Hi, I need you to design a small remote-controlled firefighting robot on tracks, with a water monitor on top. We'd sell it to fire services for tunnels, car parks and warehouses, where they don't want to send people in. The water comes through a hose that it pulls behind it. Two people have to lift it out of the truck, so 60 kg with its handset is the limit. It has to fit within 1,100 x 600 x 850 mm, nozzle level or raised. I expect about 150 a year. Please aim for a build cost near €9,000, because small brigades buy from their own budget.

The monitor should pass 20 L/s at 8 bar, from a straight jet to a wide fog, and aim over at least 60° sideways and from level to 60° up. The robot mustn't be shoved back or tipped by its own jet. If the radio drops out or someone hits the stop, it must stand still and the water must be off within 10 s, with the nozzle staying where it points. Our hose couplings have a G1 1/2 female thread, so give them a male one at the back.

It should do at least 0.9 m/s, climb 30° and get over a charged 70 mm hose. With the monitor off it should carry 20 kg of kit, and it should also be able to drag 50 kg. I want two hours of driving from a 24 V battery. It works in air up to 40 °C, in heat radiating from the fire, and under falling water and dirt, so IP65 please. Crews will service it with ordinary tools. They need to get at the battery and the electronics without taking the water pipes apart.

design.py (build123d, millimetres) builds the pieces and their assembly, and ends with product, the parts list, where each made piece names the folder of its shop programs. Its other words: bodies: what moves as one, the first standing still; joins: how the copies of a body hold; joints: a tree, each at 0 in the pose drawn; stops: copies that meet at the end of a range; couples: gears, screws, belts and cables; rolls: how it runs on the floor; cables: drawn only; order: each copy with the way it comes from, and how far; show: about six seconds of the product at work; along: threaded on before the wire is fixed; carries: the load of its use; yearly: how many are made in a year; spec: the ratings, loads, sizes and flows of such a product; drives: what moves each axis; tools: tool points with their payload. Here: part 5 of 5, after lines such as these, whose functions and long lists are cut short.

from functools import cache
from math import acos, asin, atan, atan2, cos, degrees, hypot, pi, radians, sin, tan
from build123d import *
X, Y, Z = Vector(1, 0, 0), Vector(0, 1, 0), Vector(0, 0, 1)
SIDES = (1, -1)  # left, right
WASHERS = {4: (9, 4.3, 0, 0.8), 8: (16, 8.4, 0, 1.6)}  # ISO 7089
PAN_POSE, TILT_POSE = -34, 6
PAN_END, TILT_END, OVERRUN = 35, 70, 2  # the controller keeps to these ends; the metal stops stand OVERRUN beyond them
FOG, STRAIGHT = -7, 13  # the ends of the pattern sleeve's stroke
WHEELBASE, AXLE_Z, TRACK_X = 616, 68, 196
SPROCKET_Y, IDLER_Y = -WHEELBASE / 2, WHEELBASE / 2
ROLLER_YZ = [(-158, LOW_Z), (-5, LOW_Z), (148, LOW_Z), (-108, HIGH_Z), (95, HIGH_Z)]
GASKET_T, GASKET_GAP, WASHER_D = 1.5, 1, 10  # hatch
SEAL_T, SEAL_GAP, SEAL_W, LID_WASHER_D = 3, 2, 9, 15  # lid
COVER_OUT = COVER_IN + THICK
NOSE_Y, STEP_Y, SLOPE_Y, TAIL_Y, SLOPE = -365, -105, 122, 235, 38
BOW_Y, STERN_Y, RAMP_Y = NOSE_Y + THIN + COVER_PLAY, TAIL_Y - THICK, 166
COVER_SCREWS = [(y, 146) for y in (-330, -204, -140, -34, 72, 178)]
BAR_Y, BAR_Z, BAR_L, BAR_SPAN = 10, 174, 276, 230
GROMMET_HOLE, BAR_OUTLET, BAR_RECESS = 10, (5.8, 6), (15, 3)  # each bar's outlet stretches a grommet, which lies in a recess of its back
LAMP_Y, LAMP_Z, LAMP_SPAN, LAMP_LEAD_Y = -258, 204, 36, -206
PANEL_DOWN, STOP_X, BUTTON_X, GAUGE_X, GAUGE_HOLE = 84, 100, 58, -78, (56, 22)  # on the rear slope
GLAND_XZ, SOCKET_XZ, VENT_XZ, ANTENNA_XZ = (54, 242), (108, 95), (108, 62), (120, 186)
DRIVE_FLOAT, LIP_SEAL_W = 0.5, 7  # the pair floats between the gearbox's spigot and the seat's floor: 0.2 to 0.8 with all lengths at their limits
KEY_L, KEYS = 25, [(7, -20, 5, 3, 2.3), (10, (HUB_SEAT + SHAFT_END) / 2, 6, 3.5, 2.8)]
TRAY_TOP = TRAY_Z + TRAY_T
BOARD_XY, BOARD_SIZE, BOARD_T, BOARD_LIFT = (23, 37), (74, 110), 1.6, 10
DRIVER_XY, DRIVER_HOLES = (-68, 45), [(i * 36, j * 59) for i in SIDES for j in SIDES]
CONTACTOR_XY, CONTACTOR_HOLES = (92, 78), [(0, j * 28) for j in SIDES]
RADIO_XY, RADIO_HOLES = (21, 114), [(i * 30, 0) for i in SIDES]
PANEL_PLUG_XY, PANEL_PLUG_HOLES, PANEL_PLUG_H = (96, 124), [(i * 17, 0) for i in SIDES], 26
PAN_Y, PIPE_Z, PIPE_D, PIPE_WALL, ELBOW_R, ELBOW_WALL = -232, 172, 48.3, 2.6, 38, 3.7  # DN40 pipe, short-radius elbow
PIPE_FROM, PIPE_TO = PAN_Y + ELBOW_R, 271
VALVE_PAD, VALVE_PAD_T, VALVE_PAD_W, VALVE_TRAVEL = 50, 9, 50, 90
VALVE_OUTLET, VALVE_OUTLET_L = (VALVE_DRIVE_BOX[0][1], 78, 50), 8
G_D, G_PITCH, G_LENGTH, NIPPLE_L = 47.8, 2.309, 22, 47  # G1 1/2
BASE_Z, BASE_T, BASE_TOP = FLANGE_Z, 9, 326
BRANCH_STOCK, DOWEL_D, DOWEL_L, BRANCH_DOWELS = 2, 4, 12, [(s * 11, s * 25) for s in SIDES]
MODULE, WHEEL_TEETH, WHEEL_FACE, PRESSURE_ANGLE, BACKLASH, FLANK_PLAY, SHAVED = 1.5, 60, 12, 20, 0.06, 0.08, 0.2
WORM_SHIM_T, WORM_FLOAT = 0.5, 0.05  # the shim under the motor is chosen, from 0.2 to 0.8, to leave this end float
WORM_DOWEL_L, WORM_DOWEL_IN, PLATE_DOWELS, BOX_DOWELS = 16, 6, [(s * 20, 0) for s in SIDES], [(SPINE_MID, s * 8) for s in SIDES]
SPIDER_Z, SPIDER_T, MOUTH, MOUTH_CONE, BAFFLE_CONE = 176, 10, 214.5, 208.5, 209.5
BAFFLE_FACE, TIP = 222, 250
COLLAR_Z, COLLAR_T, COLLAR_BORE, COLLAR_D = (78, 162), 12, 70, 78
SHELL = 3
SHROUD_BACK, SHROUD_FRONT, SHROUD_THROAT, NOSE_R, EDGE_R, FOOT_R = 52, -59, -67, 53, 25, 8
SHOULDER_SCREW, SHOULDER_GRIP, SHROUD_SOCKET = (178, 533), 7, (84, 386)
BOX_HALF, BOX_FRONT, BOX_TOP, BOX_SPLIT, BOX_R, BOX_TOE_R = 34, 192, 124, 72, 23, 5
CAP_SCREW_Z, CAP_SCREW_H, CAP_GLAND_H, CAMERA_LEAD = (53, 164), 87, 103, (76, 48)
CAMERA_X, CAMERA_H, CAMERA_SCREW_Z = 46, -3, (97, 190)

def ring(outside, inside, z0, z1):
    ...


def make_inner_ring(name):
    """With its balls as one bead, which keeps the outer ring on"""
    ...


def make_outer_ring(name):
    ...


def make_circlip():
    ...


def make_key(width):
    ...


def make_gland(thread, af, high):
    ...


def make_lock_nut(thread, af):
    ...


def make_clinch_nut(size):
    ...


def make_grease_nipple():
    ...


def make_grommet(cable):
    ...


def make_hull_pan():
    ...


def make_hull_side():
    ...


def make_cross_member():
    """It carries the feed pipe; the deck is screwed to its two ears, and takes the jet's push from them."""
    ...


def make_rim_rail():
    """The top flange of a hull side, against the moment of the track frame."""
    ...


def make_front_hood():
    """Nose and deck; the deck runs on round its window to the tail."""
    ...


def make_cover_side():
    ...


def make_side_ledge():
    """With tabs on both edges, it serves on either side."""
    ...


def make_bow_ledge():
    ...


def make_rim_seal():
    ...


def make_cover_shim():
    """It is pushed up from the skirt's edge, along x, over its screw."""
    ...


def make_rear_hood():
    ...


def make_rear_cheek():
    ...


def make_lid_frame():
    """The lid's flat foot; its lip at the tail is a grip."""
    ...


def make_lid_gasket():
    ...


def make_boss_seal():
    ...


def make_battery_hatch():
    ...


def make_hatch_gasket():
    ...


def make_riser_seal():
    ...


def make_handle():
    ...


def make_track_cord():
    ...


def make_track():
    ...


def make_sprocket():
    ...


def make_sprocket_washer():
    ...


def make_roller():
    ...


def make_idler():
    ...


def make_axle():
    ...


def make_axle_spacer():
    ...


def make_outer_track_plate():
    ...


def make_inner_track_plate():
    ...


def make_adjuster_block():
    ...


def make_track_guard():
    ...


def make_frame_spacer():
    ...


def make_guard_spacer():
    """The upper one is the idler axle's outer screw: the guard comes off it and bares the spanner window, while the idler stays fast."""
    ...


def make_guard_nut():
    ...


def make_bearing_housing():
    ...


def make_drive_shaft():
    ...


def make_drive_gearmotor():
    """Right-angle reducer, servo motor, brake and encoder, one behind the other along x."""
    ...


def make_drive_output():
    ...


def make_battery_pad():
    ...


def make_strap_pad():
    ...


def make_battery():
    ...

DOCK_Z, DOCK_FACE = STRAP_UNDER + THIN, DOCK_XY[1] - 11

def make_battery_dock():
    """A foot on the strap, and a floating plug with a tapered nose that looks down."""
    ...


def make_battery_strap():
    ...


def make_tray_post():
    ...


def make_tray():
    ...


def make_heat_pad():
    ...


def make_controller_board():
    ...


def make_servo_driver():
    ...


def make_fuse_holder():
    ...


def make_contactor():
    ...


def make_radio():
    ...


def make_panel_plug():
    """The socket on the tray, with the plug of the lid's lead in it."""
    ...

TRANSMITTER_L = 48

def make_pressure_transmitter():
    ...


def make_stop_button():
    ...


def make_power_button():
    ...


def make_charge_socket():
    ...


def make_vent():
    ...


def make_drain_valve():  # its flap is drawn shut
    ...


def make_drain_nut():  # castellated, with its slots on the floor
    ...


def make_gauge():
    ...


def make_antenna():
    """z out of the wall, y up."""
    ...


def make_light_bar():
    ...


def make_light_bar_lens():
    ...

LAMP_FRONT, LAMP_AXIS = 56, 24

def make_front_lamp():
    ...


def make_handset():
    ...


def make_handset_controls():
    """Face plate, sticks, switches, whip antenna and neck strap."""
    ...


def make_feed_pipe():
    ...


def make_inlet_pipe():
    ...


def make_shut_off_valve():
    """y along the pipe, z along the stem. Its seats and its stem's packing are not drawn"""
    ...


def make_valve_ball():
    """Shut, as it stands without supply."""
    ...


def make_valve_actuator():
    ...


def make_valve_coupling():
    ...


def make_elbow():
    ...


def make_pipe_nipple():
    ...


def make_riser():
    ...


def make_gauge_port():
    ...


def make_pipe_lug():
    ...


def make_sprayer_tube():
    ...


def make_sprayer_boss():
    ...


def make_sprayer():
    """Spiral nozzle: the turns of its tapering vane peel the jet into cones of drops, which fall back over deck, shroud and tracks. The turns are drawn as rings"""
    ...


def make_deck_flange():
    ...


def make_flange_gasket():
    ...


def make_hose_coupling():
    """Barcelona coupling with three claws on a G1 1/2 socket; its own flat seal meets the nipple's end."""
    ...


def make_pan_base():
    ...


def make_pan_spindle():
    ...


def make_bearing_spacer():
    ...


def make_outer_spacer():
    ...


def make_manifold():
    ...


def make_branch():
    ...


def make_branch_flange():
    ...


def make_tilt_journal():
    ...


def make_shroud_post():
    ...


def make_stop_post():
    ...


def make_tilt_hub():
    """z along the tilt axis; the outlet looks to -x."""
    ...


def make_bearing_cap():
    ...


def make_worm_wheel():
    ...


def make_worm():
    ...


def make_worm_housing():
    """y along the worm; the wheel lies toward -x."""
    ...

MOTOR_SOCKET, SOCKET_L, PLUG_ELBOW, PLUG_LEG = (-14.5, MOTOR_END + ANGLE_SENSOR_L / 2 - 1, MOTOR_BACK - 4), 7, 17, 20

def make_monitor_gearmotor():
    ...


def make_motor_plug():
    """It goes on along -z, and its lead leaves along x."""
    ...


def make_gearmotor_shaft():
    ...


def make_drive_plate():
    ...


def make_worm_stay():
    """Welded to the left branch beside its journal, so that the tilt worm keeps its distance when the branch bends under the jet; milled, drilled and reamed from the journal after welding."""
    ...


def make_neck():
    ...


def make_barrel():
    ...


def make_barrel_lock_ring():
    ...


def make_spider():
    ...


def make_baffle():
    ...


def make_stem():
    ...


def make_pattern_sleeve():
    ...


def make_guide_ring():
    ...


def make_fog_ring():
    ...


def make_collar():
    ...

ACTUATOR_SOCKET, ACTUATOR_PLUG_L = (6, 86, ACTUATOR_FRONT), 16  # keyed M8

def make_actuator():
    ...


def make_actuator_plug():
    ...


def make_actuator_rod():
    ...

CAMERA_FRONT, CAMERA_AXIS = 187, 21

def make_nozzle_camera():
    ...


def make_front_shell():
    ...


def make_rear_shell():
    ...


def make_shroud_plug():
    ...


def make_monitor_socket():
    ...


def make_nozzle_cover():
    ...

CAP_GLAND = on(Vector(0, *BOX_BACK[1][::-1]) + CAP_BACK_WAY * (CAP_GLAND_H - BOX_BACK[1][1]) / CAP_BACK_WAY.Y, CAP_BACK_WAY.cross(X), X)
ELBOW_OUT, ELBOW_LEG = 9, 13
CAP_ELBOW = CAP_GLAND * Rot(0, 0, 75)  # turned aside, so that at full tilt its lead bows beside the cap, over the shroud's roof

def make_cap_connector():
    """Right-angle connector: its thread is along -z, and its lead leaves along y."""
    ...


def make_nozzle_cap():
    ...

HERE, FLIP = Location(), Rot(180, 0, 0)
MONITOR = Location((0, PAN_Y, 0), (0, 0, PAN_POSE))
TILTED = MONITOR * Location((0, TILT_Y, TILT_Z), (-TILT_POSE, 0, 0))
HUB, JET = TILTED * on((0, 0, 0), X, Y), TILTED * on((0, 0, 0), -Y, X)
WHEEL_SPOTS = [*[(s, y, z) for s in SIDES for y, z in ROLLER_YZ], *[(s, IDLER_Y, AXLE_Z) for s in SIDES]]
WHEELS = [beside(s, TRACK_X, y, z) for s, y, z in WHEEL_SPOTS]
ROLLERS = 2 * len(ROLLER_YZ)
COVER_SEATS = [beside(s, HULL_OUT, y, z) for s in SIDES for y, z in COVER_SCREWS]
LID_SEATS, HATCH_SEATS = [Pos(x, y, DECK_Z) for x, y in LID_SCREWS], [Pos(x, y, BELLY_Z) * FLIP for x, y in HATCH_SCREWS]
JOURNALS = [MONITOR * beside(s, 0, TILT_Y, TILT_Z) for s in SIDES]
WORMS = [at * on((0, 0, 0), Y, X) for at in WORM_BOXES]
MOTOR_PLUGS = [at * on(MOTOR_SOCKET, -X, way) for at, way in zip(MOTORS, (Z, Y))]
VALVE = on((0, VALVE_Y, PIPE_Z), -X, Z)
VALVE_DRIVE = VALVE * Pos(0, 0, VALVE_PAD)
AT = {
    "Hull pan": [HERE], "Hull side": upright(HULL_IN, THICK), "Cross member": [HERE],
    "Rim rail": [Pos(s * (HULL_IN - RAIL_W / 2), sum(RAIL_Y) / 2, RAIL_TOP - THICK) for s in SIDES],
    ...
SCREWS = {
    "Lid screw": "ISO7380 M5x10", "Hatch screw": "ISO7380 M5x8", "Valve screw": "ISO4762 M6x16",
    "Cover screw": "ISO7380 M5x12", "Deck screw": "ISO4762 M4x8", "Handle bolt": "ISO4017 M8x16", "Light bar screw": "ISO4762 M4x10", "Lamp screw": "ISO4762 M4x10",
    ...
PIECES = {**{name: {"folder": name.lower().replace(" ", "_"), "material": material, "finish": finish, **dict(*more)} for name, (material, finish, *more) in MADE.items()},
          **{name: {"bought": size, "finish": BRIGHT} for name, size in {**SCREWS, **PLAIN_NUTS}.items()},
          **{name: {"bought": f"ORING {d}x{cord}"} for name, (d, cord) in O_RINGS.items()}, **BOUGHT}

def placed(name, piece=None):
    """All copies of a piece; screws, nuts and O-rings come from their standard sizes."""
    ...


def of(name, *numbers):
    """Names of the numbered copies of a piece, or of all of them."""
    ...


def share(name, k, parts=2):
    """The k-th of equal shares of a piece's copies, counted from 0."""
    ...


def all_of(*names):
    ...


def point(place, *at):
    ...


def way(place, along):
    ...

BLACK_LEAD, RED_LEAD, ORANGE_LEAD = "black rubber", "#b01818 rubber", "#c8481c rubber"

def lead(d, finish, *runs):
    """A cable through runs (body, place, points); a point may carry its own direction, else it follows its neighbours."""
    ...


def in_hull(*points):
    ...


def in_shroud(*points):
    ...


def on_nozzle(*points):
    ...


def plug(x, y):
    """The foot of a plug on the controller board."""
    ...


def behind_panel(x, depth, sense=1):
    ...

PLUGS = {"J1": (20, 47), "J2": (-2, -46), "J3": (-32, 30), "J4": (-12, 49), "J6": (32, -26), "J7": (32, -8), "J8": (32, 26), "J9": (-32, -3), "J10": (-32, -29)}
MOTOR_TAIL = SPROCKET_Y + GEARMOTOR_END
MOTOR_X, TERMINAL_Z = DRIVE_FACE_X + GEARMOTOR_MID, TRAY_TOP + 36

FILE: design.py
FUSE_TOP, STUD_TOP, DOCK_LEAD_Z = TRAY_TOP + 22, TRAY_TOP + 44, DOCK_Z + 6
DRIVER_FRONT, DRIVER_BACK = DRIVER_XY[1] - 44, DRIVER_XY[1] + 44
LAMP_TAIL = (COVER_OUT + LAMP_AXIS, LAMP_Y + 81 - LAMP_FRONT, LAMP_Z)
SOCKET_IN = (SHROUD_SOCKET[0], SHROUD_BACK - 15, SHROUD_SOCKET[1])
PANEL_SOCKET_Z, MOTOR_LEAD = TRAY_TOP + 9, (PLUG_LEG, 0, PLUG_ELBOW, -X)
CABLES = [
    # battery to fuse, contactor and driver, and back
    lead(7, RED_LEAD, in_hull((53, DOCK_FACE, DOCK_LEAD_Z, -Y), (56, -108, 179, Z), (68, -82, 221), (82, -59, 268), (90, -23, 273), (92, -4, FUSE_TOP, -Z))),
    lead(7, RED_LEAD, in_hull((92, 16, FUSE_TOP, Z), (102, 49, 295, Y), (103, 78, STUD_TOP, -Z))),
    lead(7, RED_LEAD, in_hull((81, 78, STUD_TOP, Z), (68, 71, 291), (43, 55, 294), (-30, DRIVER_FRONT, TERMINAL_Z, -Z))),
    lead(7, BLACK_LEAD, in_hull((35, DOCK_FACE, DOCK_LEAD_Z, -Y), (34, -108, 179, Z), (21, -82, 221), (-12, -63, 270), (-34, -23, 291), (-44, DRIVER_FRONT, TERMINAL_Z, -Z))),
    # track motors with their brakes, and encoders
    lead(9, ORANGE_LEAD, in_hull((MOTOR_X + 12, MOTOR_TAIL, AXLE_Z, Y), (90, -76, 88), (114, -84, 157, Z), (95, -76, 201), (53, -63, 245), (-11, -69, 285), (-36, -45, 294), (-57, -13, 287), (-62, DRIVER_FRONT, TERMINAL_Z, -Z))),
    lead(9, ORANGE_LEAD, in_hull((-MOTOR_X, MOTOR_TAIL, AXLE_Z + 10, Y), (-66, -81, 112, Z), (-72, -81, 190, Z), (-78, -82, 277), (-80, -35, 294, Y), (-80, DRIVER_FRONT, TERMINAL_Z, -Z))),
    lead(5, BLACK_LEAD, in_hull((MOTOR_X - 12, MOTOR_TAIL, AXLE_Z - 8, Y), (38, -87, 62), (-20, -90, 84), (-42, -89, 140, Z), (-52, -80, 205), (-82, -46, 273), (-92, -15, 281), (-94, DRIVER_FRONT, TERMINAL_Z, -Z))),
    lead(5, BLACK_LEAD, in_hull((-MOTOR_X - 14, MOTOR_TAIL, AXLE_Z - 6, Y), (-84, -84, 90, Z), (-86, -84, 190, Z), (-94, -49, 269), (-102, -17, 282), (-106, DRIVER_FRONT, TERMINAL_Z, -Z))),
    # control supply: fuse to panel plug, and from there to the board; the lid's 3-core lead; stop button to power button and gauge
    lead(4, RED_LEAD, in_hull((101, 16, FUSE_TOP, Z), (114, 36, 269), (129, 80, 258), (129, 109, 241), (PANEL_PLUG_XY[0] + 11, PANEL_PLUG_XY[1], PANEL_SOCKET_Z, -X))),
    lead(5, RED_LEAD, in_hull((PANEL_PLUG_XY[0] - 11, PANEL_PLUG_XY[1], PANEL_SOCKET_Z, -X), (47, 127, 256), (36, 101, 258), (*plug(*PLUGS["J1"]), -Z))),
    lead(6, RED_LEAD, in_hull((*PANEL_PLUG_XY, TRAY_TOP + PANEL_PLUG_H, Z), (70, 129, 280), (18, 137, 277), (3, 146, 242), (34, 142, 199), (82, 142, 193), behind_panel(STOP_X + 5, 42))),
    lead(4, RED_LEAD, in_hull(behind_panel(STOP_X - 5, 42, -1), (85, 153, 205), (66, 155, 208), behind_panel(BUTTON_X + 4, 30))),
    lead(3, BLACK_LEAD, in_hull(behind_panel(BUTTON_X - 4, 30, -1), (35, 162, 212), (-20, 161, 216), (-64, 169, 225), behind_panel(GAUGE_X, 14))),
    # the board's return, contactor coil and charging
    lead(4, BLACK_LEAD, in_hull((*plug(PLUGS["J1"][0] - 5, PLUGS["J1"][1]), Z), (22, 70, 267), (-18, 24, 282), (-36, DRIVER_FRONT + 4, TERMINAL_Z, -Z))),
    lead(4, BLACK_LEAD, in_hull((*plug(*PLUGS["J8"]), Z), (32, 53, 268), (36, 84, 272), (CONTACTOR_XY[0] - 21, CONTACTOR_XY[1], TRAY_TOP + 24, X))),
    lead(5, BLACK_LEAD, in_hull((SOCKET_XZ[0], STERN_Y - 18, SOCKET_XZ[1], -Y), (110, 150, 112), (110, 20, 118), (98, -66, 122), (80, -106, 130), (50, -104, 138), (44, DOCK_FACE, DOCK_LEAD_Z - 3, Y))),
    # valve actuator, pressure transmitter, CAN, radio and antenna
    lead(6, BLACK_LEAD, ("chassis", VALVE_DRIVE, [(*(Vector(VALVE_OUTLET) + X * VALVE_OUTLET_L), X)]), in_hull((-88, 124, 272), (-40, 50, 287), (-15, 19, 264), (*plug(*PLUGS["J10"]), -Z))),
    lead(4, BLACK_LEAD, ("chassis", AT["Pressure transmitter"][0], [(0, 0, TRANSMITTER_L, Z)]), in_hull((-125, -6, 200), (-120, 8, 259), (-80, 26, 279), (-24, 34, 268), (*plug(*PLUGS["J9"]), -Z))),
    lead(4, BLACK_LEAD, in_hull((*plug(*PLUGS["J3"]), Z), (-9, 71, 270), (-27, 83, 277), (-38, DRIVER_BACK, TERMINAL_Z, -Z))),
    lead(4, BLACK_LEAD, in_hull((*plug(*PLUGS["J4"]), Z), (11, 98, 276, Y), (11, 113, TRAY_TOP + 20, -Z))),
    lead(3, BLACK_LEAD, in_hull((30, RADIO_XY[1] + 14, TRAY_TOP + 10, Y), (42, 164, 204), (100, 200, 190), (ANTENNA_XZ[0], STERN_Y - 8, ANTENNA_XZ[1], Y))),
    # lamps and light bars
    *[lead(5, ORANGE_LEAD, in_hull((s * LAMP_TAIL[0], *LAMP_TAIL[1:], Y), (s * (COVER_OUT + 6), LAMP_LEAD_Y, LAMP_Z - 2, X * -s), (s * 138, LAMP_LEAD_Y, LAMP_Z - 2, X * -s), *rest))
      for s, rest in zip(SIDES, ([(112, -182, 198), (126, -108, 195), (124, -63, 221), (104, -36, 254), (68, -7, 256), (*plug(*PLUGS["J6"]), -Z)],
                                 [(-114, -189, 201), (-104, -134, 200), (0, -121, 206), (96, -112, 202), (129, -72, 223), (113, -30, 268), (70, 13, 270), (*plug(PLUGS["J6"][0], PLUGS["J6"][1] + 3), -Z)]))],
    *[lead(4, BLACK_LEAD, in_hull((s * (COVER_OUT - BAR_OUTLET[1]), BAR_Y, BAR_Z, X * -s), (s * 126, BAR_Y + 8, 192, Z), (s * 126, BAR_Y + 20, 232), *rest))
      for s, rest in zip(SIDES, ([(108, 35, 262), (72, 29, 258), (*plug(*PLUGS["J7"]), -Z)], [(-104, 44, 275), (20, 40, 279), (*plug(PLUGS["J7"][0], PLUGS["J7"][1] + 3), -Z)]))],
    # the monitor lead: 8 thick in its loop under the lid; from the gland on in a sleeve, with its loop for the pan
    lead(8, BLACK_LEAD, in_hull((*plug(*PLUGS["J2"]), Z), (12, 0, 270), (22, 29, 291), (56, 44, 294), (87, 22, 290), (74, -35, 279), (GLAND_XZ[0], STEP_Y + 10, GLAND_XZ[1], -Y))),
    lead(12, BLACK_LEAD, in_hull((GLAND_XZ[0], STEP_Y + 10, GLAND_XZ[1], -Y), (GLAND_XZ[0], STEP_Y - 18, GLAND_XZ[1], -Y), (28, -148, 243), (-10, -138, 268), (-18, -118, 308)),
         in_shroud((-28, 150, 368), (40, 158, 378), (SHROUD_SOCKET[0] - 6, SHROUD_BACK + 72, SHROUD_SOCKET[1] - 2), (SHROUD_SOCKET[0], SHROUD_BACK + 36, SHROUD_SOCKET[1], -Y))),
    # inside the shroud: pan motor, tilt motor, nozzle (a 6 mm lead in a braided sleeve)
    lead(5, BLACK_LEAD, in_shroud((SOCKET_IN[0] + 4, SOCKET_IN[1], SOCKET_IN[2], -Y), (89, 10, 405), (88, -6, 426)), ("pan", MOTOR_PLUGS[0], [MOTOR_LEAD])),
    lead(5, BLACK_LEAD, in_shroud((SOCKET_IN[0], SOCKET_IN[1], SOCKET_IN[2] + 4, -Y), (79, 11, 420), (31, 31, 432), (-51, 13, 430), (-92, -19, 437)), ("pan", MOTOR_PLUGS[1], [MOTOR_LEAD])),
    lead(9, ORANGE_LEAD, in_shroud((SOCKET_IN[0], SOCKET_IN[1], SOCKET_IN[2] - 3, -Y), (68, 16, 414), (24, 14, 440), (12, 4, 480), (8, -22, 520), (-18, -37, 545, Z * 0.6 - X * 0.8)),
         on_nozzle((-48, 78, 36, Y)), ("tilt", JET * CAP_ELBOW, [(0, ELBOW_LEG, ELBOW_OUT, -Y)])),
    # inside the nozzle cap: actuator and camera, each in a loop beside the actuator; from the grommet on, the camera's lead in a sleeve
    lead(3, BLACK_LEAD, ("tilt", JET * CAP_GLAND, [(-2, 0, -8, -X - Z * 2)]), on_nozzle((-25, 97, 70), (-24, 96, 101), (-26, 108, 148), (-15, 99, 185), (*(Vector(ACTUATOR_SOCKET) + Z * ACTUATOR_PLUG_L), -Z))),
    lead(3, BLACK_LEAD, ("tilt", JET * CAP_GLAND, [(2, 0, -8, X - Z * 2)]), on_nozzle((25, 99, 69), (28, 100, 99), (25, 81, 122), (16, 55, 111), (17, 49, 84), (BOX_HALF - SHELL, *CAMERA_LEAD[::-1], X))),
    lead(6.5, ORANGE_LEAD, on_nozzle((BOX_HALF - SHELL, *CAMERA_LEAD[::-1], X), (BOX_HALF + 4, *CAMERA_LEAD[::-1], X), (62, 26, 70), (CAMERA_X + CAMERA_AXIS, CAMERA_H + 2, 84), (CAMERA_X + CAMERA_AXIS, CAMERA_H, CAMERA_FRONT - 84, Z))),
]


# ================================================================ what moves, what is joined, and how it goes together
TRACKS = ("left track", "right track")
WHEEL_NAMES = [f"{'left' if s > 0 else 'right'} {'idler' if k >= ROLLERS else f'roller {k % len(ROLLER_YZ) + 1}'}" for k, (s, _, _) in enumerate(WHEEL_SPOTS)]
WHEEL_COPIES = all_of("Roller", "Idler")
WORM_NAMES = ("pan worm", "tilt worm")
BODIES = {
    "chassis": ["Hull pan-1"],
    **{name: [c for piece in ("Sprocket", "Sprocket washer", "Sprocket screw", "Drive shaft", "Drive output", "Gearbox key", "Sprocket key", "Drive bearing inner") for c in share(piece, k)] for k, name in enumerate(TRACKS)},
    **{name: [WHEEL_COPIES[k], *share("Wheel bearing outer", k, len(WHEELS))] for k, name in enumerate(WHEEL_NAMES)},
    "valve": all_of("Valve ball", "Valve coupling"),
    "pan": [*all_of("Pan spindle", "Bearing spacer", "Swivel bearing inner", "Circlip", "Swivel seal", "Manifold", "Branch", "Branch flange", "Branch seal", "Branch bolt", "Branch dowel", "Tilt journal",
                    "Shroud post", "Worm housing", "Monitor gearmotor", "Worm bearing outer", "Gearmotor screw", "Drive plate", "Drive plate screw", "Pan housing screw", "Tilt housing screw",
                    "Worm shim", "Worm dowel", "Motor plug", "Worm stay", "Stop post", "Front shell", "Rear shell", "Monitor socket", "Shroud plug", "Long shroud screw", "Shroud screw"),
            *of("Insert", 7, 8, 9), "Lock nut M20-3"],
    **{name: [c for piece in ("Worm", "Gearmotor shaft", "Worm bearing inner", "Worm set screw") for c in share(piece, k)] for k, name in enumerate(WORM_NAMES)},
    "tilt": [*all_of("Tilt hub", "Bearing cap", "Cap screw", "Neck", "Neck screw", "Neck seal", "Barrel seal", "Barrel", "Barrel lock ring", "Spider", "Baffle", "Stem", "Sleeve seal", "Guide ring", "Pattern actuator",
                     "Actuator plug", "Nozzle cover", "Nozzle cap", "Nozzle cover screw", "Nozzle cap washer", "Nozzle cap screw", "Cap connector", "Camera grommet", "Nozzle camera", "Camera screw"),
             "Worm wheel-2", *share("Wheel screw", 1), *of("Swivel bearing outer", 2, 3), *share("Limit bolt", 1), *of("Insert", 1, 2, 3, 4, 5, 6), "Lock nut M16-1",
             "Collar-1", "Collar screw-1", "Clevis screw-1", "Clevis nut-1"],
    "pattern": [*all_of("Pattern sleeve", "Fog ring", "Actuator rod"), "Collar-2", "Collar screw-2", "Clevis screw-2", "Clevis nut-2"],
}


def joined(kind, firsts, seconds):
    """Each of firsts with its own one of seconds, or its equal share of them."""
    count = max(len(firsts), len(seconds))
    return [[firsts[k * len(firsts) // count], seconds[k * len(seconds) // count], kind] for k in range(count)]


COVER_NUTS, HATCH_NUTS, LID_NUTS = (of("Clinch nut")[a:b] for a, b in ((0, len(COVER_SEATS)), (len(COVER_SEATS), -len(LID_SEATS)), (-len(LID_SEATS), None)))
FLOOR_STUDS, STRAP_STUDS, PAN_BEARINGS = of("Clinch stud", 1, 2, 3, 4), (of("Clinch stud", 5, 6, 9, 10), of("Clinch stud", 7, 8)), (1, 4, 5, 6)
JOINS = [
    *joined("weld", of("Hull side"), of("Hull pan")), *joined("weld", of("Hull side"), of("Cross member")),
    *joined("weld", of("Rim rail"), of("Hull side")), *joined("weld", of("Rim rail"), of("Cross member")), *joined("weld", of("Rim rail"), of("Hull pan")),
    *joined("weld", all_of("Cover side", "Bow ledge"), of("Front hood")), *joined("weld", of("Side ledge"), of("Cover side")),
    *joined("weld", all_of("Rear cheek", "Lid frame"), of("Rear hood")), *joined("weld", of("Rear cheek"), of("Lid frame")),
    *joined("weld", [*all_of("Elbow", "Shut-off valve", "Sprayer tube", "Gauge port"), "Pipe lug-1"], of("Feed pipe")), *joined("weld", [*all_of("Shut-off valve", "Pipe nipple"), "Pipe lug-2"], of("Inlet pipe")),
    ["Riser-1", "Elbow-1", "weld"], *joined("weld", of("Sprayer boss"), of("Sprayer tube")),
    ["Pan spindle-1", "Manifold-1", "weld"], ["Worm stay-1", "Branch-1", "weld"], *joined("weld", of("Stop post"), all_of("Manifold", "Worm stay")),
    *joined("weld", of("Branch flange"), of("Branch")), *joined("weld", of("Tilt journal"), of("Branch")), *joined("weld", of("Shroud post"), of("Branch")),
    *joined("glue", of("Rim seal"), all_of("Side ledge", "Bow ledge")), *joined("glue", all_of("Riser seal", "Lid washer"), of("Front hood")), *joined("glue", of("Boss seal"), of("Sprayer boss")),
    ["Lid gasket-1", "Lid frame-1", "glue"], *joined("overmould", of("Track"), of("Track cord")),

    *joined("glue", all_of("Battery pad", "Hatch gasket", "Gasket washer"), of("Battery hatch")), *joined("glue", of("Strap pad"), of("Battery strap")), ["Charge gauge-1", "Rear hood-1", "snap"], ["Fog ring-1", "Pattern sleeve-1", "glue"], ["Heat pad-1", "Tray-1", "glue"],
    *joined("press", COVER_NUTS, of("Hull side")), *joined("press", HATCH_NUTS, of("Hull pan")), *joined("press", LID_NUTS, of("Front hood")), *joined("press", of("Deck nut"), of("Cross member")),
    *joined("press", FLOOR_STUDS, of("Hull pan")), *[[stud, strap, "press"] for studs, strap in zip(STRAP_STUDS, of("Battery strap")) for stud in studs], *joined("press", of("Board standoff"), of("Tray")),
    *joined("press", of("Wheel bearing outer"), WHEEL_COPIES), *joined("press", of("Wheel bearing inner"), of("Axle")),
    *joined("press", of("Drive bearing inner"), of("Drive shaft")), *joined("press", of("Lip seal"), of("Bearing housing")),
    *joined("press", of("Worm bearing inner"), of("Worm")), *joined("press", of("Worm dowel"), ["Manifold-1", *of("Worm housing")]),
    *joined("press", of("Swivel bearing inner", *PAN_BEARINGS), of("Pan spindle")), *joined("press", of("Swivel bearing inner", 2, 3), of("Tilt journal")),
    *joined("snap", of("Circlip"), all_of("Pan spindle", "Tilt journal")), *joined("press", of("Branch dowel"), of("Manifold")),
    *joined("press", of("Insert", 1, 2, 3, 4, 5, 6), of("Nozzle cover")), *joined("press", of("Insert", 7, 8), of("Rear shell")), ["Insert-9", "Front shell-1", "press"],
    *joined("snap", of("Shroud plug"), of("Rear shell")),
    ["Spider-1", "Barrel-1", "press"], ["Collar-1", "Barrel-1", "clamp"], ["Collar-2", "Pattern sleeve-1", "clamp"],
    *joined("glue", of("Light bar lens"), of("Light bar")), ["Handset-1", "Rear hood-1", "rests"],
]
PAN_RANGE, TILT_RANGE = [s * (PAN_END + OVERRUN) - PAN_POSE for s in (-1, 1)], [-OVERRUN - TILT_POSE, TILT_END + OVERRUN - TILT_POSE]
JOINTS = [
    *[{"name": name, "type": "hinge", "on": "chassis", "moves": name, "at": [s * TRACK_X, SPROCKET_Y, AXLE_Z], "axis": [1, 0, 0]} for name, s in zip(TRACKS, SIDES)],
    *[{"name": name, "type": "hinge", "on": "chassis", "moves": name, "at": [s * TRACK_X, y, z], "axis": [1, 0, 0]} for name, (s, y, z) in zip(WHEEL_NAMES, WHEEL_SPOTS)],
    {"name": "pan", "type": "hinge", "on": "chassis", "moves": "pan", "at": [0, PAN_Y, BASE_TOP], "axis": [0, 0, 1], "range": PAN_RANGE},
    {"name": "tilt", "type": "hinge", "on": "pan", "moves": "tilt", "at": point(TILTED), "axis": way(MONITOR, -X), "range": TILT_RANGE},
    *[{"name": name, "type": "hinge", "on": "pan", "moves": name, "at": point(at), "axis": way(at, Z)} for name, at in zip(WORM_NAMES, WORMS)],
    {"name": "pattern", "type": "slide", "on": "tilt", "moves": "pattern", "at": point(JET, 0, 0, COLLAR_Z[1]), "axis": way(JET, Z), "range": [FOG, STRAIGHT]},
    {"name": "valve", "type": "hinge", "on": "chassis", "moves": "valve", "at": point(VALVE), "axis": way(VALVE, Z), "range": [0, VALVE_TRAVEL]},
]
STOPS = [{"joint": joint, "at": end, "between": [bolt, post]} for joint, ends, bolts, post in zip(("pan", "tilt"), (PAN_RANGE, TILT_RANGE), (of("Limit bolt", 2, 1), of("Limit bolt", 4, 3)), of("Stop post"))
         for end, bolt in zip(ends, bolts)]
COUPLES = [
    *[{"follows": name, "drive": TRACKS[s < 0], "between": [copy, f"Sprocket-{1 + (s < 0)}"], "belt": f"Track-{1 + (s < 0)}"} for name, copy, (s, _, _) in zip(WHEEL_NAMES, WHEEL_COPIES, WHEEL_SPOTS)],
    {"follows": "pan worm", "drive": "pan", "ratio": WHEEL_TEETH, "between": ["Worm-1", "Worm wheel-1"]},
    {"follows": "tilt worm", "drive": "tilt", "ratio": WHEEL_TEETH, "between": ["Worm-2", "Worm wheel-2"]},
]


def put(copies, along=None, travel=40, place=HERE):
    copies = [copies] if isinstance(copies, str) else list(copies)
    return {"put": copies} if along is None else {"put": copies, "from": way(place, along), "travel": travel}


def led(copies, *moves, place=HERE):
    return {"put": [copies] if isinstance(copies, str) else list(copies), "path": [way(place, move) for move in moves]}


def driven(copies, travel=None):
    """Screws, nuts and the like, each brought in along its own axis."""
    steps = {}
    for copy in copies:
        name, number = copy.rsplit("-", 1)
        length = travel or (int(SCREWS[name].split("x")[-1]) + 2 if name in SCREWS else 14)
        steps.setdefault((tuple(round(v, 6) for v in way(AT[name][int(number) - 1], Z)), length), []).append(copy)
    return [{"put": together, "from": list(along), "travel": length} for (along, length), together in steps.items()]


def group(name, *steps):
    return {"group": name, "steps": list(steps)}


def bearing(kind, number):
    return [f"{kind} bearing inner-{number}", f"{kind} bearing outer-{number}"]


def drive_steps(k, s):
    out, n = X * s, k + 1
    return [group(f"drive {n}", put(f"Drive shaft-{n}"), put(bearing("Drive", 2 * k + 1), -out, 60), put(bearing("Drive", 2 * k + 2), out, 60), put(f"Gearbox key-{n}", Y, 15),
                  put(f"Bearing housing-{n}", out, 105), put(f"Lip seal-{n}", out, 50), put([f"Drive gearmotor-{n}", f"Drive output-{n}"], -out, 50)),
            led(f"@drive {n}", out * -68, Y * 235, out * -20, Z * 200), *driven(share("Drive screw", k))]


def adjuster_steps(number, *path):
    return [group(f"adjuster {number}", put(f"Adjuster block-{number}"), put(f"Tension lock nut-{number}", -Y, 10), *driven([f"Tension screw-{number}"])),
            led(f"@adjuster {number}", *path), *driven(share("Adjuster block screw", number - 1, 4))]


def running_gear_steps(k, s):
    out, n = X * s, k + 1
    mine = [w for w, spot in enumerate(WHEEL_SPOTS) if spot[0] == s]
    wheels = [group(WHEEL_NAMES[w], put(WHEEL_COPIES[w]), put(f"Axle-{w + 1}", out, 70), put(bearing("Wheel", 2 * w + 1), -out, 30), put(bearing("Wheel", 2 * w + 2), out, 30),
                    put(f"Axle spacer-{2 * w + 1}", -out, 20), put(f"Axle spacer-{2 * w + 2}", out, 20)) for w in mine]
    return [*wheels,
            group(f"frame {n}", put(f"Inner track plate-{n}"), *[put("@" + WHEEL_NAMES[w], out, 30) for w in mine], *driven([f"Inner axle screw-{w + 1}" for w in mine])),
            put(share("Frame spacer", k), out, 20), put(f"@frame {n}", out, 40), *driven(share("Frame bolt", k)), led(share("Frame nut", k), out * -20, Z * 200),
            put(f"Sprocket key-{n}", Y, 15), put(f"Sprocket-{n}", out, 45), put(f"Sprocket washer-{n}", out, 55), *driven([f"Sprocket screw-{n}"], 70),
            group(f"belt {n}", put(f"Track cord-{n}"), {"put": [f"Track-{n}"], "in_place": "poured"}),  # moulded round its cord
            {"put": [f"@belt {n}"], "in_place": "wound"}, *adjuster_steps(2 * k + 1, Y * -55, out * 100),
            group(f"outer plate {n}", put(f"Outer track plate-{n}"), *adjuster_steps(2 * k + 2, out * -20), *driven([f"Guard spacer-{2 * n}", f"Guard nut-{n}"], 16)),
            put(f"@outer plate {n}", out, 100), *driven(share("Outer axle screw", k)), *driven([f"Guard spacer-{2 * k + 1}"], 16),
            # The track is tensioned now, through the windows of both plates; then its guard goes on.
            put(f"Track guard-{n}", out, 100), *driven(share("Guard screw", k))]


def worm_steps(k):
    at, n = WORMS[k], k + 1
    return [group(f"worm shaft {n}", put(f"Worm-{n}"), put(bearing("Worm", 2 * k + 1), -Z, 10, at), put(bearing("Worm", 2 * k + 2), Z, 10, at)),
            group(f"worm drive {n}", put(f"Worm housing-{n}"), put(f"@worm shaft {n}", -Z, 70, at), put(f"Worm shim-{n}", -Z, 5, at),
                  put([f"Monitor gearmotor-{n}", f"Gearmotor shaft-{n}"], -Z, 20, at),
                  *driven(share("Gearmotor screw", k)), *driven([f"Worm set screw-{n}"], 25))]


def wheel_steps(k):
    return group(f"worm wheel {k + 1}", put(f"Worm wheel-{k + 1}"), *driven(share("Limit bolt", k)))


def branch_steps(k, cover):
    at, n = JOURNALS[k], k + 1
    return group(f"branch {n}", put(f"Branch-{n}"), put([f"Branch flange-{n}"], -Z, 10, at), put(f"Tilt journal-{n}", -Z, 50, at), *driven(share("Shroud post", k)),
                 *([] if k else [put("Worm stay-1", X, 25, at), *driven(["Stop post-2"])]), put(cover, -Z, 45, at), put(bearing("Swivel", k + 2), -Z, 30, at),
                 put(f"Circlip-{k + 2}", -Z, 22, at), put(f"Swivel seal-{k + 2}", -Z, 14, at))


ORDER = [
    put("Hull pan-1"), put(FLOOR_STUDS, -Z, 15), *driven(HATCH_NUTS),
    *[group(f"hull side {k + 1}", put(f"Hull side-{k + 1}"), *driven(COVER_NUTS[k * len(COVER_SCREWS):][:len(COVER_SCREWS)])) for k in range(2)],
    group("cross member", put("Cross member-1"), *driven(of("Deck nut"))),
    put("@hull side 1", X), led("@cross member", X * -6, Z * 120), put("@hull side 2", -X), put(of("Rim rail"), Z, 70),
    group("antenna", put("Antenna-1"), put("Antenna seal-1", -Y, 12)), put("@antenna", Y, 22), *driven(["Charge socket-1", "Vent-1"], 22),
    led(["Lock nut M20-2", "Lock nut M12-1", "Antenna nut-1"], Y * -22, X * -20, Z * 200),
    *[step for k, s in enumerate(SIDES) for step in drive_steps(k, s)], *[step for k, s in enumerate(SIDES) for step in running_gear_steps(k, s)],
    *driven(of("Drain valve")), put("Drain nut-1", Z, 200),
    *[step for k in range(2) for step in (group(f"strap {k + 1}", put(f"Battery strap-{k + 1}"), put(STRAP_STUDS[k], -Z, 15), put(f"Strap pad-{k + 1}", -Z, 110)), put(f"@strap {k + 1}", Z, 200))],
    *driven(of("Strap nut")), put("Battery dock-1", Z, 90), *driven(of("Dock nut")),
    group("feed", put("Feed pipe-1"), put(all_of("Shut-off valve", "Valve ball"), Y, 20), put("Inlet pipe-1", Y, 20),
          put("Pipe lug-1", -Y, 30), put("Pipe lug-2", Y, 55), put("Elbow-1", -Y, 20), put("Riser-1", Z, 20), put("Pipe nipple-1", Y, 20),
          put("Sprayer tube-1", X, 20), put("Sprayer tube-2", -X, 20), *driven(all_of("Sprayer boss", "Gauge port")), put(of("Boss seal"), Z, 30), *driven(all_of("Sprayer", "Pressure transmitter")),
          put(all_of("Valve actuator", "Valve coupling"), -X, 20), *driven(of("Valve screw"), 75)),
    led("@feed", Y * -90, Z * 150), led(share("Lug screw", 0), Y * -55, Z * 90), *driven(share("Lug screw", 1) + of("Lug nut")), *driven(of("Tray post")),
    group("electrics", put("Tray-1"), put(of("Board standoff"), -Z, 15), put("Heat pad-1", Z), put("Controller board-1", Z), *driven(of("Board screw")),
          put(all_of("Servo driver", "Fuse holder", "Contactor", "Radio", "Panel plug"), Z), *driven(of("Unit screw"))),
    put("@electrics", Z, 120), *driven(of("Tray screw")),
    group("cover", put("Front hood-1"), *driven(LID_NUTS), put("Cover side-1", X, 20), put("Cover side-2", -X, 20),
          *[led(f"Side ledge-{k + 1}", X * -s * 10, Z * -90) for k, s in enumerate(SIDES)], put("Bow ledge-1", -Z, 40), *driven(of("Lamp grommet")),
          *[put(share("Handle", k), X * s, 20) for k, s in enumerate(SIDES)],
          *[put([f"Light bar-{k + 1}", f"Light bar lens-{k + 1}"], X * s, 80) for k, s in enumerate(SIDES)], *driven(of("Front lamp"), 20),
          *[led(share(name, k), X * -s * 30, Z * -90) for name in ("Handle bolt", "Light bar screw", "Lamp screw") for k, s in enumerate(SIDES)],
          put("Rim seal-1", -Z, 90), *driven(of("Lid washer"))),
    put("@cover", Z, 200), put(of("Cover shim"), -Z, 20), *driven(all_of("Cover screw", "Deck screw")), *driven(of("Hose coupling"), 30),
    put("Riser seal-1", Z, 45), put("Deck flange-1", Z, 40), *driven(of("Flange set screw")), put("Flange gasket-1", Z, 10),
    # Lid and battery go in last, and each comes out again without the other.
    group("lid", put("Rear hood-1"), put("Rear cheek-1", X, 20), put("Rear cheek-2", -X, 20), put("Lid frame-1", -Z, 20), put("Lid gasket-1", -Z, 10),
          *driven(all_of("Stop button", "Power button", "Charge gauge", "Deck gland"), 50), *driven(all_of("Stop button nut", "Power button nut") + ["Lock nut M20-1"], 45)),
    put("@lid", Z, 130), *driven(of("Lid screw")),
    group("hatch", put("Battery hatch-1"), put(all_of("Hatch gasket", "Battery pad"), Z, 10), put(of("Gasket washer"), Z, 10)),
    put("Battery-1", -Z, 110), put("@hatch", -Z, 20), *driven(of("Hatch screw")),
    *worm_steps(0), *worm_steps(1), wheel_steps(0), wheel_steps(1), branch_steps(0, "@worm wheel 2"), branch_steps(1, "Bearing cap-1"),
    group("hub", put("Tilt hub-1"), put("Neck seal-1", Z, 20, JET), put("Neck-1", Z, 20, JET), *driven(of("Neck screw")), put("Barrel lock ring-1", Z, 40, JET), put("Barrel seal-1", Z, 20, JET)),
    group("monitor", put("Manifold-1"), put("Pan spindle-1", -Z, 10), *driven(["Stop post-1", *of("Branch dowel")]), put("@worm wheel 1", -Z, 85),
          put(bearing("Swivel", 6), -Z, 65), put(bearing("Swivel", 5), -Z, 60), put(all_of("Bearing spacer", "Outer spacer"), -Z, 50), put(bearing("Swivel", 4), -Z, 40),
          put(bearing("Swivel", 1), -Z, 30), put("Circlip-1", -Z, 22), put("Swivel seal-1", -Z, 10), put("Pan base-1", -Z, 70),
          *driven(share("Wheel screw", 0), 80), *driven(of("Grease nipple")), *driven(of("Worm dowel", 1, 2)), put("Drive plate-1", Y, 25, MONITOR), *driven(of("Drive plate screw")),
          put("@worm drive 1", X, 50, MONITOR), *driven(of("Worm dowel", 3, 4), 20), *driven(of("Pan housing screw")), *driven(of("Branch seal")),
          put("@branch 1", X, 70, MONITOR), *driven(of("Branch bolt", 1, 2, 4), 150), led("Branch bolt-3", X * 17, (Y + Z) * 20, Z * 150, place=MONITOR),
          put("@hub", -X, 45, MONITOR), *driven(share("Wheel screw", 1), 21),
          put("@branch 2", -X, 70, MONITOR), *driven(of("Branch bolt", 5, 6, 7), 150), led("Branch bolt-8", X * -17, (Y + Z) * 20, Z * 150, place=MONITOR), *driven(of("Cap screw")),
          led("@worm drive 2", Y * 22, Z * 110, place=MONITOR), *driven(of("Worm dowel", 5, 6), 20), *driven(of("Tilt housing screw"))),
    put("@monitor", Z, 30),
    *[led(copy, Z * rise, X * (150 if at.position.X > 0 else -150)) for name, rise in (("Flange washer", 3), ("Flange bolt", 35.2), ("Flange nut", -12)) for copy, at in zip(of(name), AT[name])],
    group("rear shell", put("Rear shell-1"), *driven(of("Insert", 7, 8)), *driven(all_of("Monitor socket", "Shroud plug"), 20), *driven(["Lock nut M20-3"], 16)),
    # The rear shell brings its three leads with it; the motors are plugged in from the open front.
    put("@rear shell", Y, 125, MONITOR), led("Motor plug-1", X * 9, Y * -120, place=MONITOR), led("Motor plug-2", Y * -9, Z * -12, Y * -100, place=MONITOR),
    group("front shell", put("Front shell-1"), *driven(["Insert-9"])), put("@front shell", -Y, 150, MONITOR), *driven(all_of("Long shroud screw", "Shroud screw"), 65),
    group("nozzle cover", put("Nozzle cover-1"), *driven(of("Insert", 1, 2, 3, 4, 5, 6) + of("Camera grommet")), *driven(of("Nozzle camera")), *driven(of("Camera screw"))),
    group("nozzle cap", put("Nozzle cap-1"), *driven(of("Cap connector")), *driven(of("Lock nut M16"))),
    group("nozzle", put("Barrel-1"), put("Spider-1", -Z, 135, JET), put("Baffle-1", Z, 35, JET), put("Stem-1", Z, 55, JET), put("Collar-1", Z, 190, JET), put(all_of("Sleeve seal", "Guide ring"), Z, 145, JET),
          put("Pattern sleeve-1", Z, 160, JET), put("Collar-2", Z, 100, JET), put("Fog ring-1", Z, 50, JET),
          put(all_of("Pattern actuator", "Actuator rod"), Y, 30, JET), *driven(all_of("Collar screw", "Clevis screw", "Clevis nut"))),
    put("@nozzle", Z, 60, JET),
    put("@nozzle cover", Z, 215, JET), *driven(of("Nozzle cover screw")), led("Actuator plug-1", Z * 9, Y * 40, place=JET),
    led("@nozzle cap", Y * 50 - Z * 6, place=JET), *driven(of("Nozzle cap washer"), 6), *driven(of("Nozzle cap screw")),
    put(all_of("Handset", "Handset controls"), Z, 40),
]

if __name__ == "__main__":
    assembly = Compound(children=[
        *placed("Hull pan", make_hull_pan()),  # Hull pan
        *placed("Hull side", make_hull_side()),  # Hull side
        *placed("Cross member", make_cross_member()),  # Cross member
        *placed("Rim rail", make_rim_rail()),  # Rim rail
        *placed("Side ledge", make_side_ledge()),  # Side ledge
        *placed("Bow ledge", make_bow_ledge()),  # Bow ledge
        *placed("Rim seal", make_rim_seal()),  # Rim seal
        *placed("Lid gasket", make_lid_gasket()),  # Lid gasket
        *placed("Lid washer", ring(LID_WASHER_D, 5.3, 0, SEAL_GAP)),  # Lid washer
        *placed("Front hood", make_front_hood()),  # Front hood
        *placed("Cover side", make_cover_side()),  # Cover side
        *placed("Lid frame", make_lid_frame()),  # Lid frame
        *placed("Rear hood", make_rear_hood()),  # Rear hood
        *placed("Rear cheek", make_rear_cheek()),  # Rear cheek
        *placed("Battery hatch", make_battery_hatch()),  # Battery hatch
        *placed("Hatch gasket", make_hatch_gasket()),  # Hatch gasket
        *placed("Gasket washer", ring(WASHER_D, 5.3, 0, GASKET_GAP)),  # Gasket washer
        *placed("Clinch nut", make_clinch_nut(5)),  # Clinch nut
        *placed("Cover screw"),  # Cover screw
        *placed("Cover shim", make_cover_shim()),  # Cover shim
        *placed("Lid screw"),  # Lid screw
        *placed("Hatch screw"),  # Hatch screw
        *placed("Deck screw"),  # Deck screw
        *placed("Deck nut", make_clinch_nut(4)),  # Deck nut
        *placed("Handle", make_handle()),  # Handle
        *placed("Handle bolt"),  # Handle bolt
        *placed("Light bar", make_light_bar()),  # Light bar
        *placed("Light bar lens", make_light_bar_lens()),  # Light bar lens
        *placed("Front lamp", make_front_lamp()),  # Front lamp
        *placed("Light bar screw"),  # Light bar screw
        *placed("Lamp screw"),  # Lamp screw
        *placed("Lamp grommet", make_grommet(5)),  # Lamp grommet
        *placed("Stop button", make_stop_button()),  # Stop button
        *placed("Stop button nut", make_lock_nut(22, 28)),  # Stop button nut
        *placed("Power button", make_power_button()),  # Power button
        *placed("Power button nut", make_lock_nut(19, 23)),  # Power button nut
        *placed("Charge gauge", make_gauge()),  # Charge gauge
        *placed("Deck gland", make_gland(20, 24, 20)),  # Deck gland
        *placed("Charge socket", make_charge_socket()),  # Charge socket
        *placed("Lock nut M20", make_lock_nut(20, 24)),  # Lock nut M20
        *placed("Vent", make_vent()),  # Vent
        *placed("Drain valve", make_drain_valve()),  # Drain valve
        *placed("Drain nut", make_drain_nut()),  # Drain nut
        *placed("Lock nut M12"),  # Lock nut M12
        *placed("Lock nut M16", make_lock_nut(16, 19)),  # Lock nut M16
        *placed("Antenna", make_antenna()),  # Antenna
        *placed("Antenna seal"),  # Antenna seal
        *placed("Antenna nut"),  # Antenna nut
        *placed("Handset", make_handset()),  # Handset
        *placed("Handset controls", make_handset_controls()),  # Handset controls
        *placed("Drive gearmotor", make_drive_gearmotor()),  # Drive gearmotor
        *placed("Drive output", make_drive_output()),  # Drive output
        *placed("Drive shaft", make_drive_shaft()),  # Drive shaft
        *placed("Bearing housing", make_bearing_housing()),  # Bearing housing
        *placed("Drive bearing inner", make_inner_ring("6005")),  # Drive bearing inner
        *placed("Drive bearing outer", make_outer_ring("6005")),  # Drive bearing outer
        *placed("Lip seal", ring(37, 25, 0, LIP_SEAL_W)),  # Lip seal
        *placed("Gearbox key", make_key(KEYS[0][2])),  # Gearbox key
        *placed("Sprocket key", make_key(KEYS[1][2])),  # Sprocket key
        *placed("Drive screw"),  # Drive screw
        *placed("Sprocket", make_sprocket()),  # Sprocket
        *placed("Sprocket washer", make_sprocket_washer()),  # Sprocket washer
        *placed("Sprocket screw"),  # Sprocket screw
        *placed("Track", make_track()),  # Track
        *placed("Track cord", make_track_cord()),  # Track cord
        *placed("Inner track plate", make_inner_track_plate()),  # Inner track plate
        *placed("Outer track plate", make_outer_track_plate()),  # Outer track plate
        *placed("Roller", make_roller()),  # Roller
        *placed("Idler", make_idler()),  # Idler
        *placed("Axle", make_axle()),  # Axle
        *placed("Axle spacer", make_axle_spacer()),  # Axle spacer
        *placed("Wheel bearing inner", make_inner_ring("6001")),  # Wheel bearing inner
        *placed("Wheel bearing outer", make_outer_ring("6001")),  # Wheel bearing outer
        *placed("Inner axle screw"),  # Inner axle screw
        *placed("Outer axle screw"),  # Outer axle screw
        *placed("Frame spacer", make_frame_spacer()),  # Frame spacer
        *placed("Frame bolt"),  # Frame bolt
        *placed("Frame nut"),  # Frame nut
        *placed("Adjuster block", make_adjuster_block()),  # Adjuster block
        *placed("Adjuster block screw"),  # Adjuster block screw
        *placed("Tension screw"),  # Tension screw
        *placed("Tension lock nut"),  # Tension lock nut
        *placed("Track guard", make_track_guard()),  # Track guard
        *placed("Guard spacer", make_guard_spacer()),  # Guard spacer
        *placed("Guard screw"),  # Guard screw
        *placed("Guard nut", make_guard_nut()),  # Guard nut
        *placed("Battery pad", make_battery_pad()),  # Battery pad
        *placed("Strap pad", make_strap_pad()),  # Strap pad
        *placed("Battery", make_battery()),  # Battery
        *placed("Battery strap", make_battery_strap()),  # Battery strap
        *placed("Clinch stud", ring(5, 0, 0, 12)),  # Clinch stud
        *placed("Strap nut"),  # Strap nut
        *placed("Battery dock", make_battery_dock()),  # Battery dock
        *placed("Dock nut"),  # Dock nut
        *placed("Tray post", make_tray_post()),  # Tray post
        *placed("Tray", make_tray()),  # Tray
        *placed("Tray screw"),  # Tray screw
        *placed("Board standoff", ring(4.2, 3, 0, BOARD_LIFT)),  # Board standoff
        *placed("Heat pad", make_heat_pad()),  # Heat pad
        *placed("Controller board", make_controller_board()),  # Controller board
        *placed("Board screw"),  # Board screw
        *placed("Servo driver", make_servo_driver()),  # Servo driver
        *placed("Fuse holder", make_fuse_holder()),  # Fuse holder
        *placed("Contactor", make_contactor()),  # Contactor
        *placed("Radio", make_radio()),  # Radio
        *placed("Panel plug", make_panel_plug()),  # Panel plug
        *placed("Unit screw"),  # Unit screw
        *placed("Feed pipe", make_feed_pipe()),  # Feed pipe
        *placed("Inlet pipe", make_inlet_pipe()),  # Inlet pipe
        *placed("Shut-off valve", make_shut_off_valve()),  # Shut-off valve
        *placed("Valve ball", make_valve_ball()),  # Valve ball
        *placed("Valve actuator", make_valve_actuator()),  # Valve actuator
        *placed("Valve coupling", make_valve_coupling()),  # Valve coupling
        *placed("Valve screw"),  # Valve screw
        *placed("Elbow", make_elbow()),  # Elbow
        *placed("Riser", make_riser()),  # Riser
        *placed("Pipe nipple", make_pipe_nipple()),  # Pipe nipple
        *placed("Gauge port", make_gauge_port()),  # Gauge port
        *placed("Pressure transmitter", make_pressure_transmitter()),  # Pressure transmitter
        *placed("Pipe lug", make_pipe_lug()),  # Pipe lug
        *placed("Lug screw"),  # Lug screw
        *placed("Lug nut"),  # Lug nut
        *placed("Sprayer tube", make_sprayer_tube()),  # Sprayer tube
        *placed("Sprayer", make_sprayer()),  # Sprayer
        *placed("Sprayer boss", make_sprayer_boss()),  # Sprayer boss
        *placed("Boss seal", make_boss_seal()),  # Boss seal
        *placed("Hose coupling", make_hose_coupling()),  # Hose coupling
        *placed("Riser seal", make_riser_seal()),  # Riser seal
        *placed("Deck flange", make_deck_flange()),  # Deck flange
        *placed("Flange gasket", make_flange_gasket()),  # Flange gasket
        *placed("Flange set screw"),  # Flange set screw
        *placed("Flange washer", ring(*WASHERS[8])),  # Flange washer
        *placed("Flange bolt"),  # Flange bolt
        *placed("Flange nut"),  # Flange nut
        *placed("Pan base", make_pan_base()),  # Pan base
        *placed("Grease nipple", make_grease_nipple()),  # Grease nipple
        *placed("Pan spindle", make_pan_spindle()),  # Pan spindle
        *placed("Bearing spacer", make_bearing_spacer()),  # Bearing spacer
        *placed("Outer spacer", make_outer_spacer()),  # Outer spacer
        *placed("Swivel bearing inner", make_inner_ring("61810")),  # Swivel bearing inner
        *placed("Swivel bearing outer", make_outer_ring("61810")),  # Swivel bearing outer
        *placed("Circlip", make_circlip()),  # Circlip
        *placed("Swivel seal"),  # Swivel seal
        *placed("Manifold", make_manifold()),  # Manifold
        *placed("Branch", make_branch()),  # Branch
        *placed("Branch flange", make_branch_flange()),  # Branch flange
        *placed("Branch seal"),  # Branch seal
        *placed("Branch bolt"),  # Branch bolt
        *placed("Branch dowel", ring(DOWEL_D, 0, 0, DOWEL_L)),  # Branch dowel
        *placed("Tilt journal", make_tilt_journal()),  # Tilt journal
        *placed("Shroud post", make_shroud_post()),  # Shroud post
        *placed("Tilt hub", make_tilt_hub()),  # Tilt hub
        *placed("Bearing cap", make_bearing_cap()),  # Bearing cap
        *placed("Cap screw"),  # Cap screw
        *placed("Worm wheel", make_worm_wheel()),  # Worm wheel
        *placed("Wheel screw"),  # Wheel screw
        *placed("Worm housing", make_worm_housing()),  # Worm housing
        *placed("Worm", make_worm()),  # Worm
        *placed("Monitor gearmotor", make_monitor_gearmotor()),  # Monitor gearmotor
        *placed("Gearmotor shaft", make_gearmotor_shaft()),  # Gearmotor shaft
        *placed("Motor plug", make_motor_plug()),  # Motor plug
        *placed("Worm shim", ring(23.9, 17, 0, WORM_SHIM_T)),  # Worm shim
        *placed("Worm dowel", ring(DOWEL_D, 0, 0, WORM_DOWEL_L)),  # Worm dowel
        *placed("Worm bearing inner", make_inner_ring("6901")),  # Worm bearing inner
        *placed("Worm bearing outer", make_outer_ring("6901")),  # Worm bearing outer
        *placed("Worm set screw"),  # Worm set screw
        *placed("Gearmotor screw"),  # Gearmotor screw
        *placed("Drive plate", make_drive_plate()),  # Drive plate
        *placed("Drive plate screw"),  # Drive plate screw
        *placed("Pan housing screw"),  # Pan housing screw
        *placed("Worm stay", make_worm_stay()),  # Worm stay
        *placed("Tilt housing screw"),  # Tilt housing screw
        *placed("Stop post", make_stop_post()),  # Stop post
        *placed("Limit bolt"),  # Limit bolt
        *placed("Neck", make_neck()),  # Neck
        *placed("Neck screw"),  # Neck screw
        *placed("Neck seal"),  # Neck seal
        *placed("Barrel seal"),  # Barrel seal
        *placed("Barrel lock ring", make_barrel_lock_ring()),  # Barrel lock ring
        *placed("Barrel", make_barrel()),  # Barrel
        *placed("Spider", make_spider()),  # Spider
        *placed("Baffle", make_baffle()),  # Baffle
        *placed("Stem", make_stem()),  # Stem
        *placed("Pattern sleeve", make_pattern_sleeve()),  # Pattern sleeve
        *placed("Sleeve seal"),  # Sleeve seal
        *placed("Guide ring", make_guide_ring()),  # Guide ring
        *placed("Fog ring", make_fog_ring()),  # Fog ring
        *placed("Collar", make_collar()),  # Collar
        *placed("Collar screw"),  # Collar screw
        *placed("Clevis screw"),  # Clevis screw
        *placed("Clevis nut"),  # Clevis nut
        *placed("Pattern actuator", make_actuator()),  # Pattern actuator
        *placed("Actuator rod", make_actuator_rod()),  # Actuator rod
        *placed("Actuator plug", make_actuator_plug()),  # Actuator plug
        *placed("Nozzle cover", make_nozzle_cover()),  # Nozzle cover
        *placed("Nozzle cap", make_nozzle_cap()),  # Nozzle cap
        *placed("Nozzle cover screw"),  # Nozzle cover screw
        *placed("Nozzle cap washer", ring(*WASHERS[4])),  # Nozzle cap washer
        *placed("Nozzle cap screw"),  # Nozzle cap screw
        *placed("Cap connector", make_cap_connector()),  # Cap connector
        *placed("Camera grommet", make_grommet(6.5)),  # Camera grommet
        *placed("Nozzle camera", make_nozzle_camera()),  # Nozzle camera
        *placed("Camera screw"),  # Camera screw
        *placed("Insert", ring(5, 4, -5, 0)),  # Insert
        *placed("Front shell", make_front_shell()),  # Front shell
        *placed("Rear shell", make_rear_shell()),  # Rear shell
        *placed("Monitor socket", make_monitor_socket()),  # Monitor socket
        *placed("Shroud plug", make_shroud_plug()),  # Shroud plug
        *placed("Long shroud screw"),  # Long shroud screw
        *placed("Shroud screw"),  # Shroud screw
    ])

product = {
    "name": "Portable tracked firefighting robot",
    "yearly": 150,
    "pieces": PIECES, "bodies": BODIES, "joins": JOINS, "joints": JOINTS, "stops": STOPS, "couples": COUPLES,
    # It runs on its tracks, which lie between these wheels and the floor
    "rolls": {"along": [0, -1, 0], "wheels": [["left track", "Sprocket-1"], ["right track", "Sprocket-2"]]},
    "drives": [
        # 1.27 N m x 18 x 0.94 at 167 rpm, 19 teeth at a pitch of 19.84: 360 N and 1.05 m/s on each track
        *[{"joint": name, "by": [f"Drive gearmotor-{k + 1}", f"Drive output-{k + 1}"], "rated": 21.5, "peak": 43, "speed": 1000, "brake": True} for k, name in enumerate(TRACKS)],
        # 1 N m x 60 x 0.4; the worm holds without power; the controller runs the tilt motor at part speed
        {"joint": "pan", "by": ["Monitor gearmotor-1", "Gearmotor shaft-1"], "rated": 24, "peak": 48, "speed": 24},
        {"joint": "tilt", "by": ["Monitor gearmotor-2", "Gearmotor shaft-2"], "rated": 24, "peak": 48, "speed": 10},
        {"joint": "pattern", "by": ["Pattern actuator-1", "Actuator rod-1"], "rated": 300, "peak": 450, "speed": 5},
        {"joint": "valve", "by": ["Valve actuator-1", "Valve coupling-1"], "rated": 55, "peak": 60, "speed": 18},
    ],
    "tools": [{"on": "Stem-1", "at": point(JET, 0, 0, TIP), "payload_kg": 0.3}],  # the water in the nozzle
    "carries": [{"on": ["Deck flange-1"], "newtons": 200}],  # a load basket in place of the monitor
    "cables": CABLES,
    "order": ORDER,
    "show": [{"move": {"roll": 350, "pattern": FOG}, "seconds": 1.5}, {"move": {"pan": 2 * -PAN_POSE, "tilt": 35}, "seconds": 1.8},
             {"move": {"pan": -PAN_POSE, "tilt": TILT_END - TILT_POSE, "pattern": STRAIGHT, "valve": VALVE_TRAVEL}, "seconds": 1.4},
             {"light": True, "seconds": 0.5}, {"move": {"pan": 0, "tilt": 40 - TILT_POSE}, "seconds": 1.5}],
    "spec": {"grams": 60000, "volts": 24, "ip": 65, "run_hours": 2, "watts": 410,
             "mates": [["Pipe nipple-1", "G1 1/2"]],
             # 0.8 MPa; the jet's reaction at 20 litres a second without losses (about 620 N with them);
             # half the robot on one handle; 50 kg dragged by the coupling; the valve's break-away torque
             "loads": [*[{"in": copy, "bar": 8} for copy in ("Inlet pipe-1", "Feed pipe-1", "Branch-1", "Barrel-1")], {"on": "Barrel-1", "newtons": 800, "way": way(JET, -Z), "at": point(JET, 0, 0, MOUTH)},
                       {"on": "Handle-2", "newtons": 300, "way": [0, 0, 1]}, {"on": "Hose coupling-1", "newtons": 500, "way": [0, 1, 0]}, {"joint": "valve", "newton_metres": 40}],
             "flows": [{"of": "water", "bar": 8, "in": [0, PIPE_TO + NIPPLE_L + 60, PIPE_Z], "out": point(JET, 0, -25, MOUTH + 1),
                        "open": {"valve": VALVE_TRAVEL}, "shut": {"valve": 0}, "bore": 4}]},
}
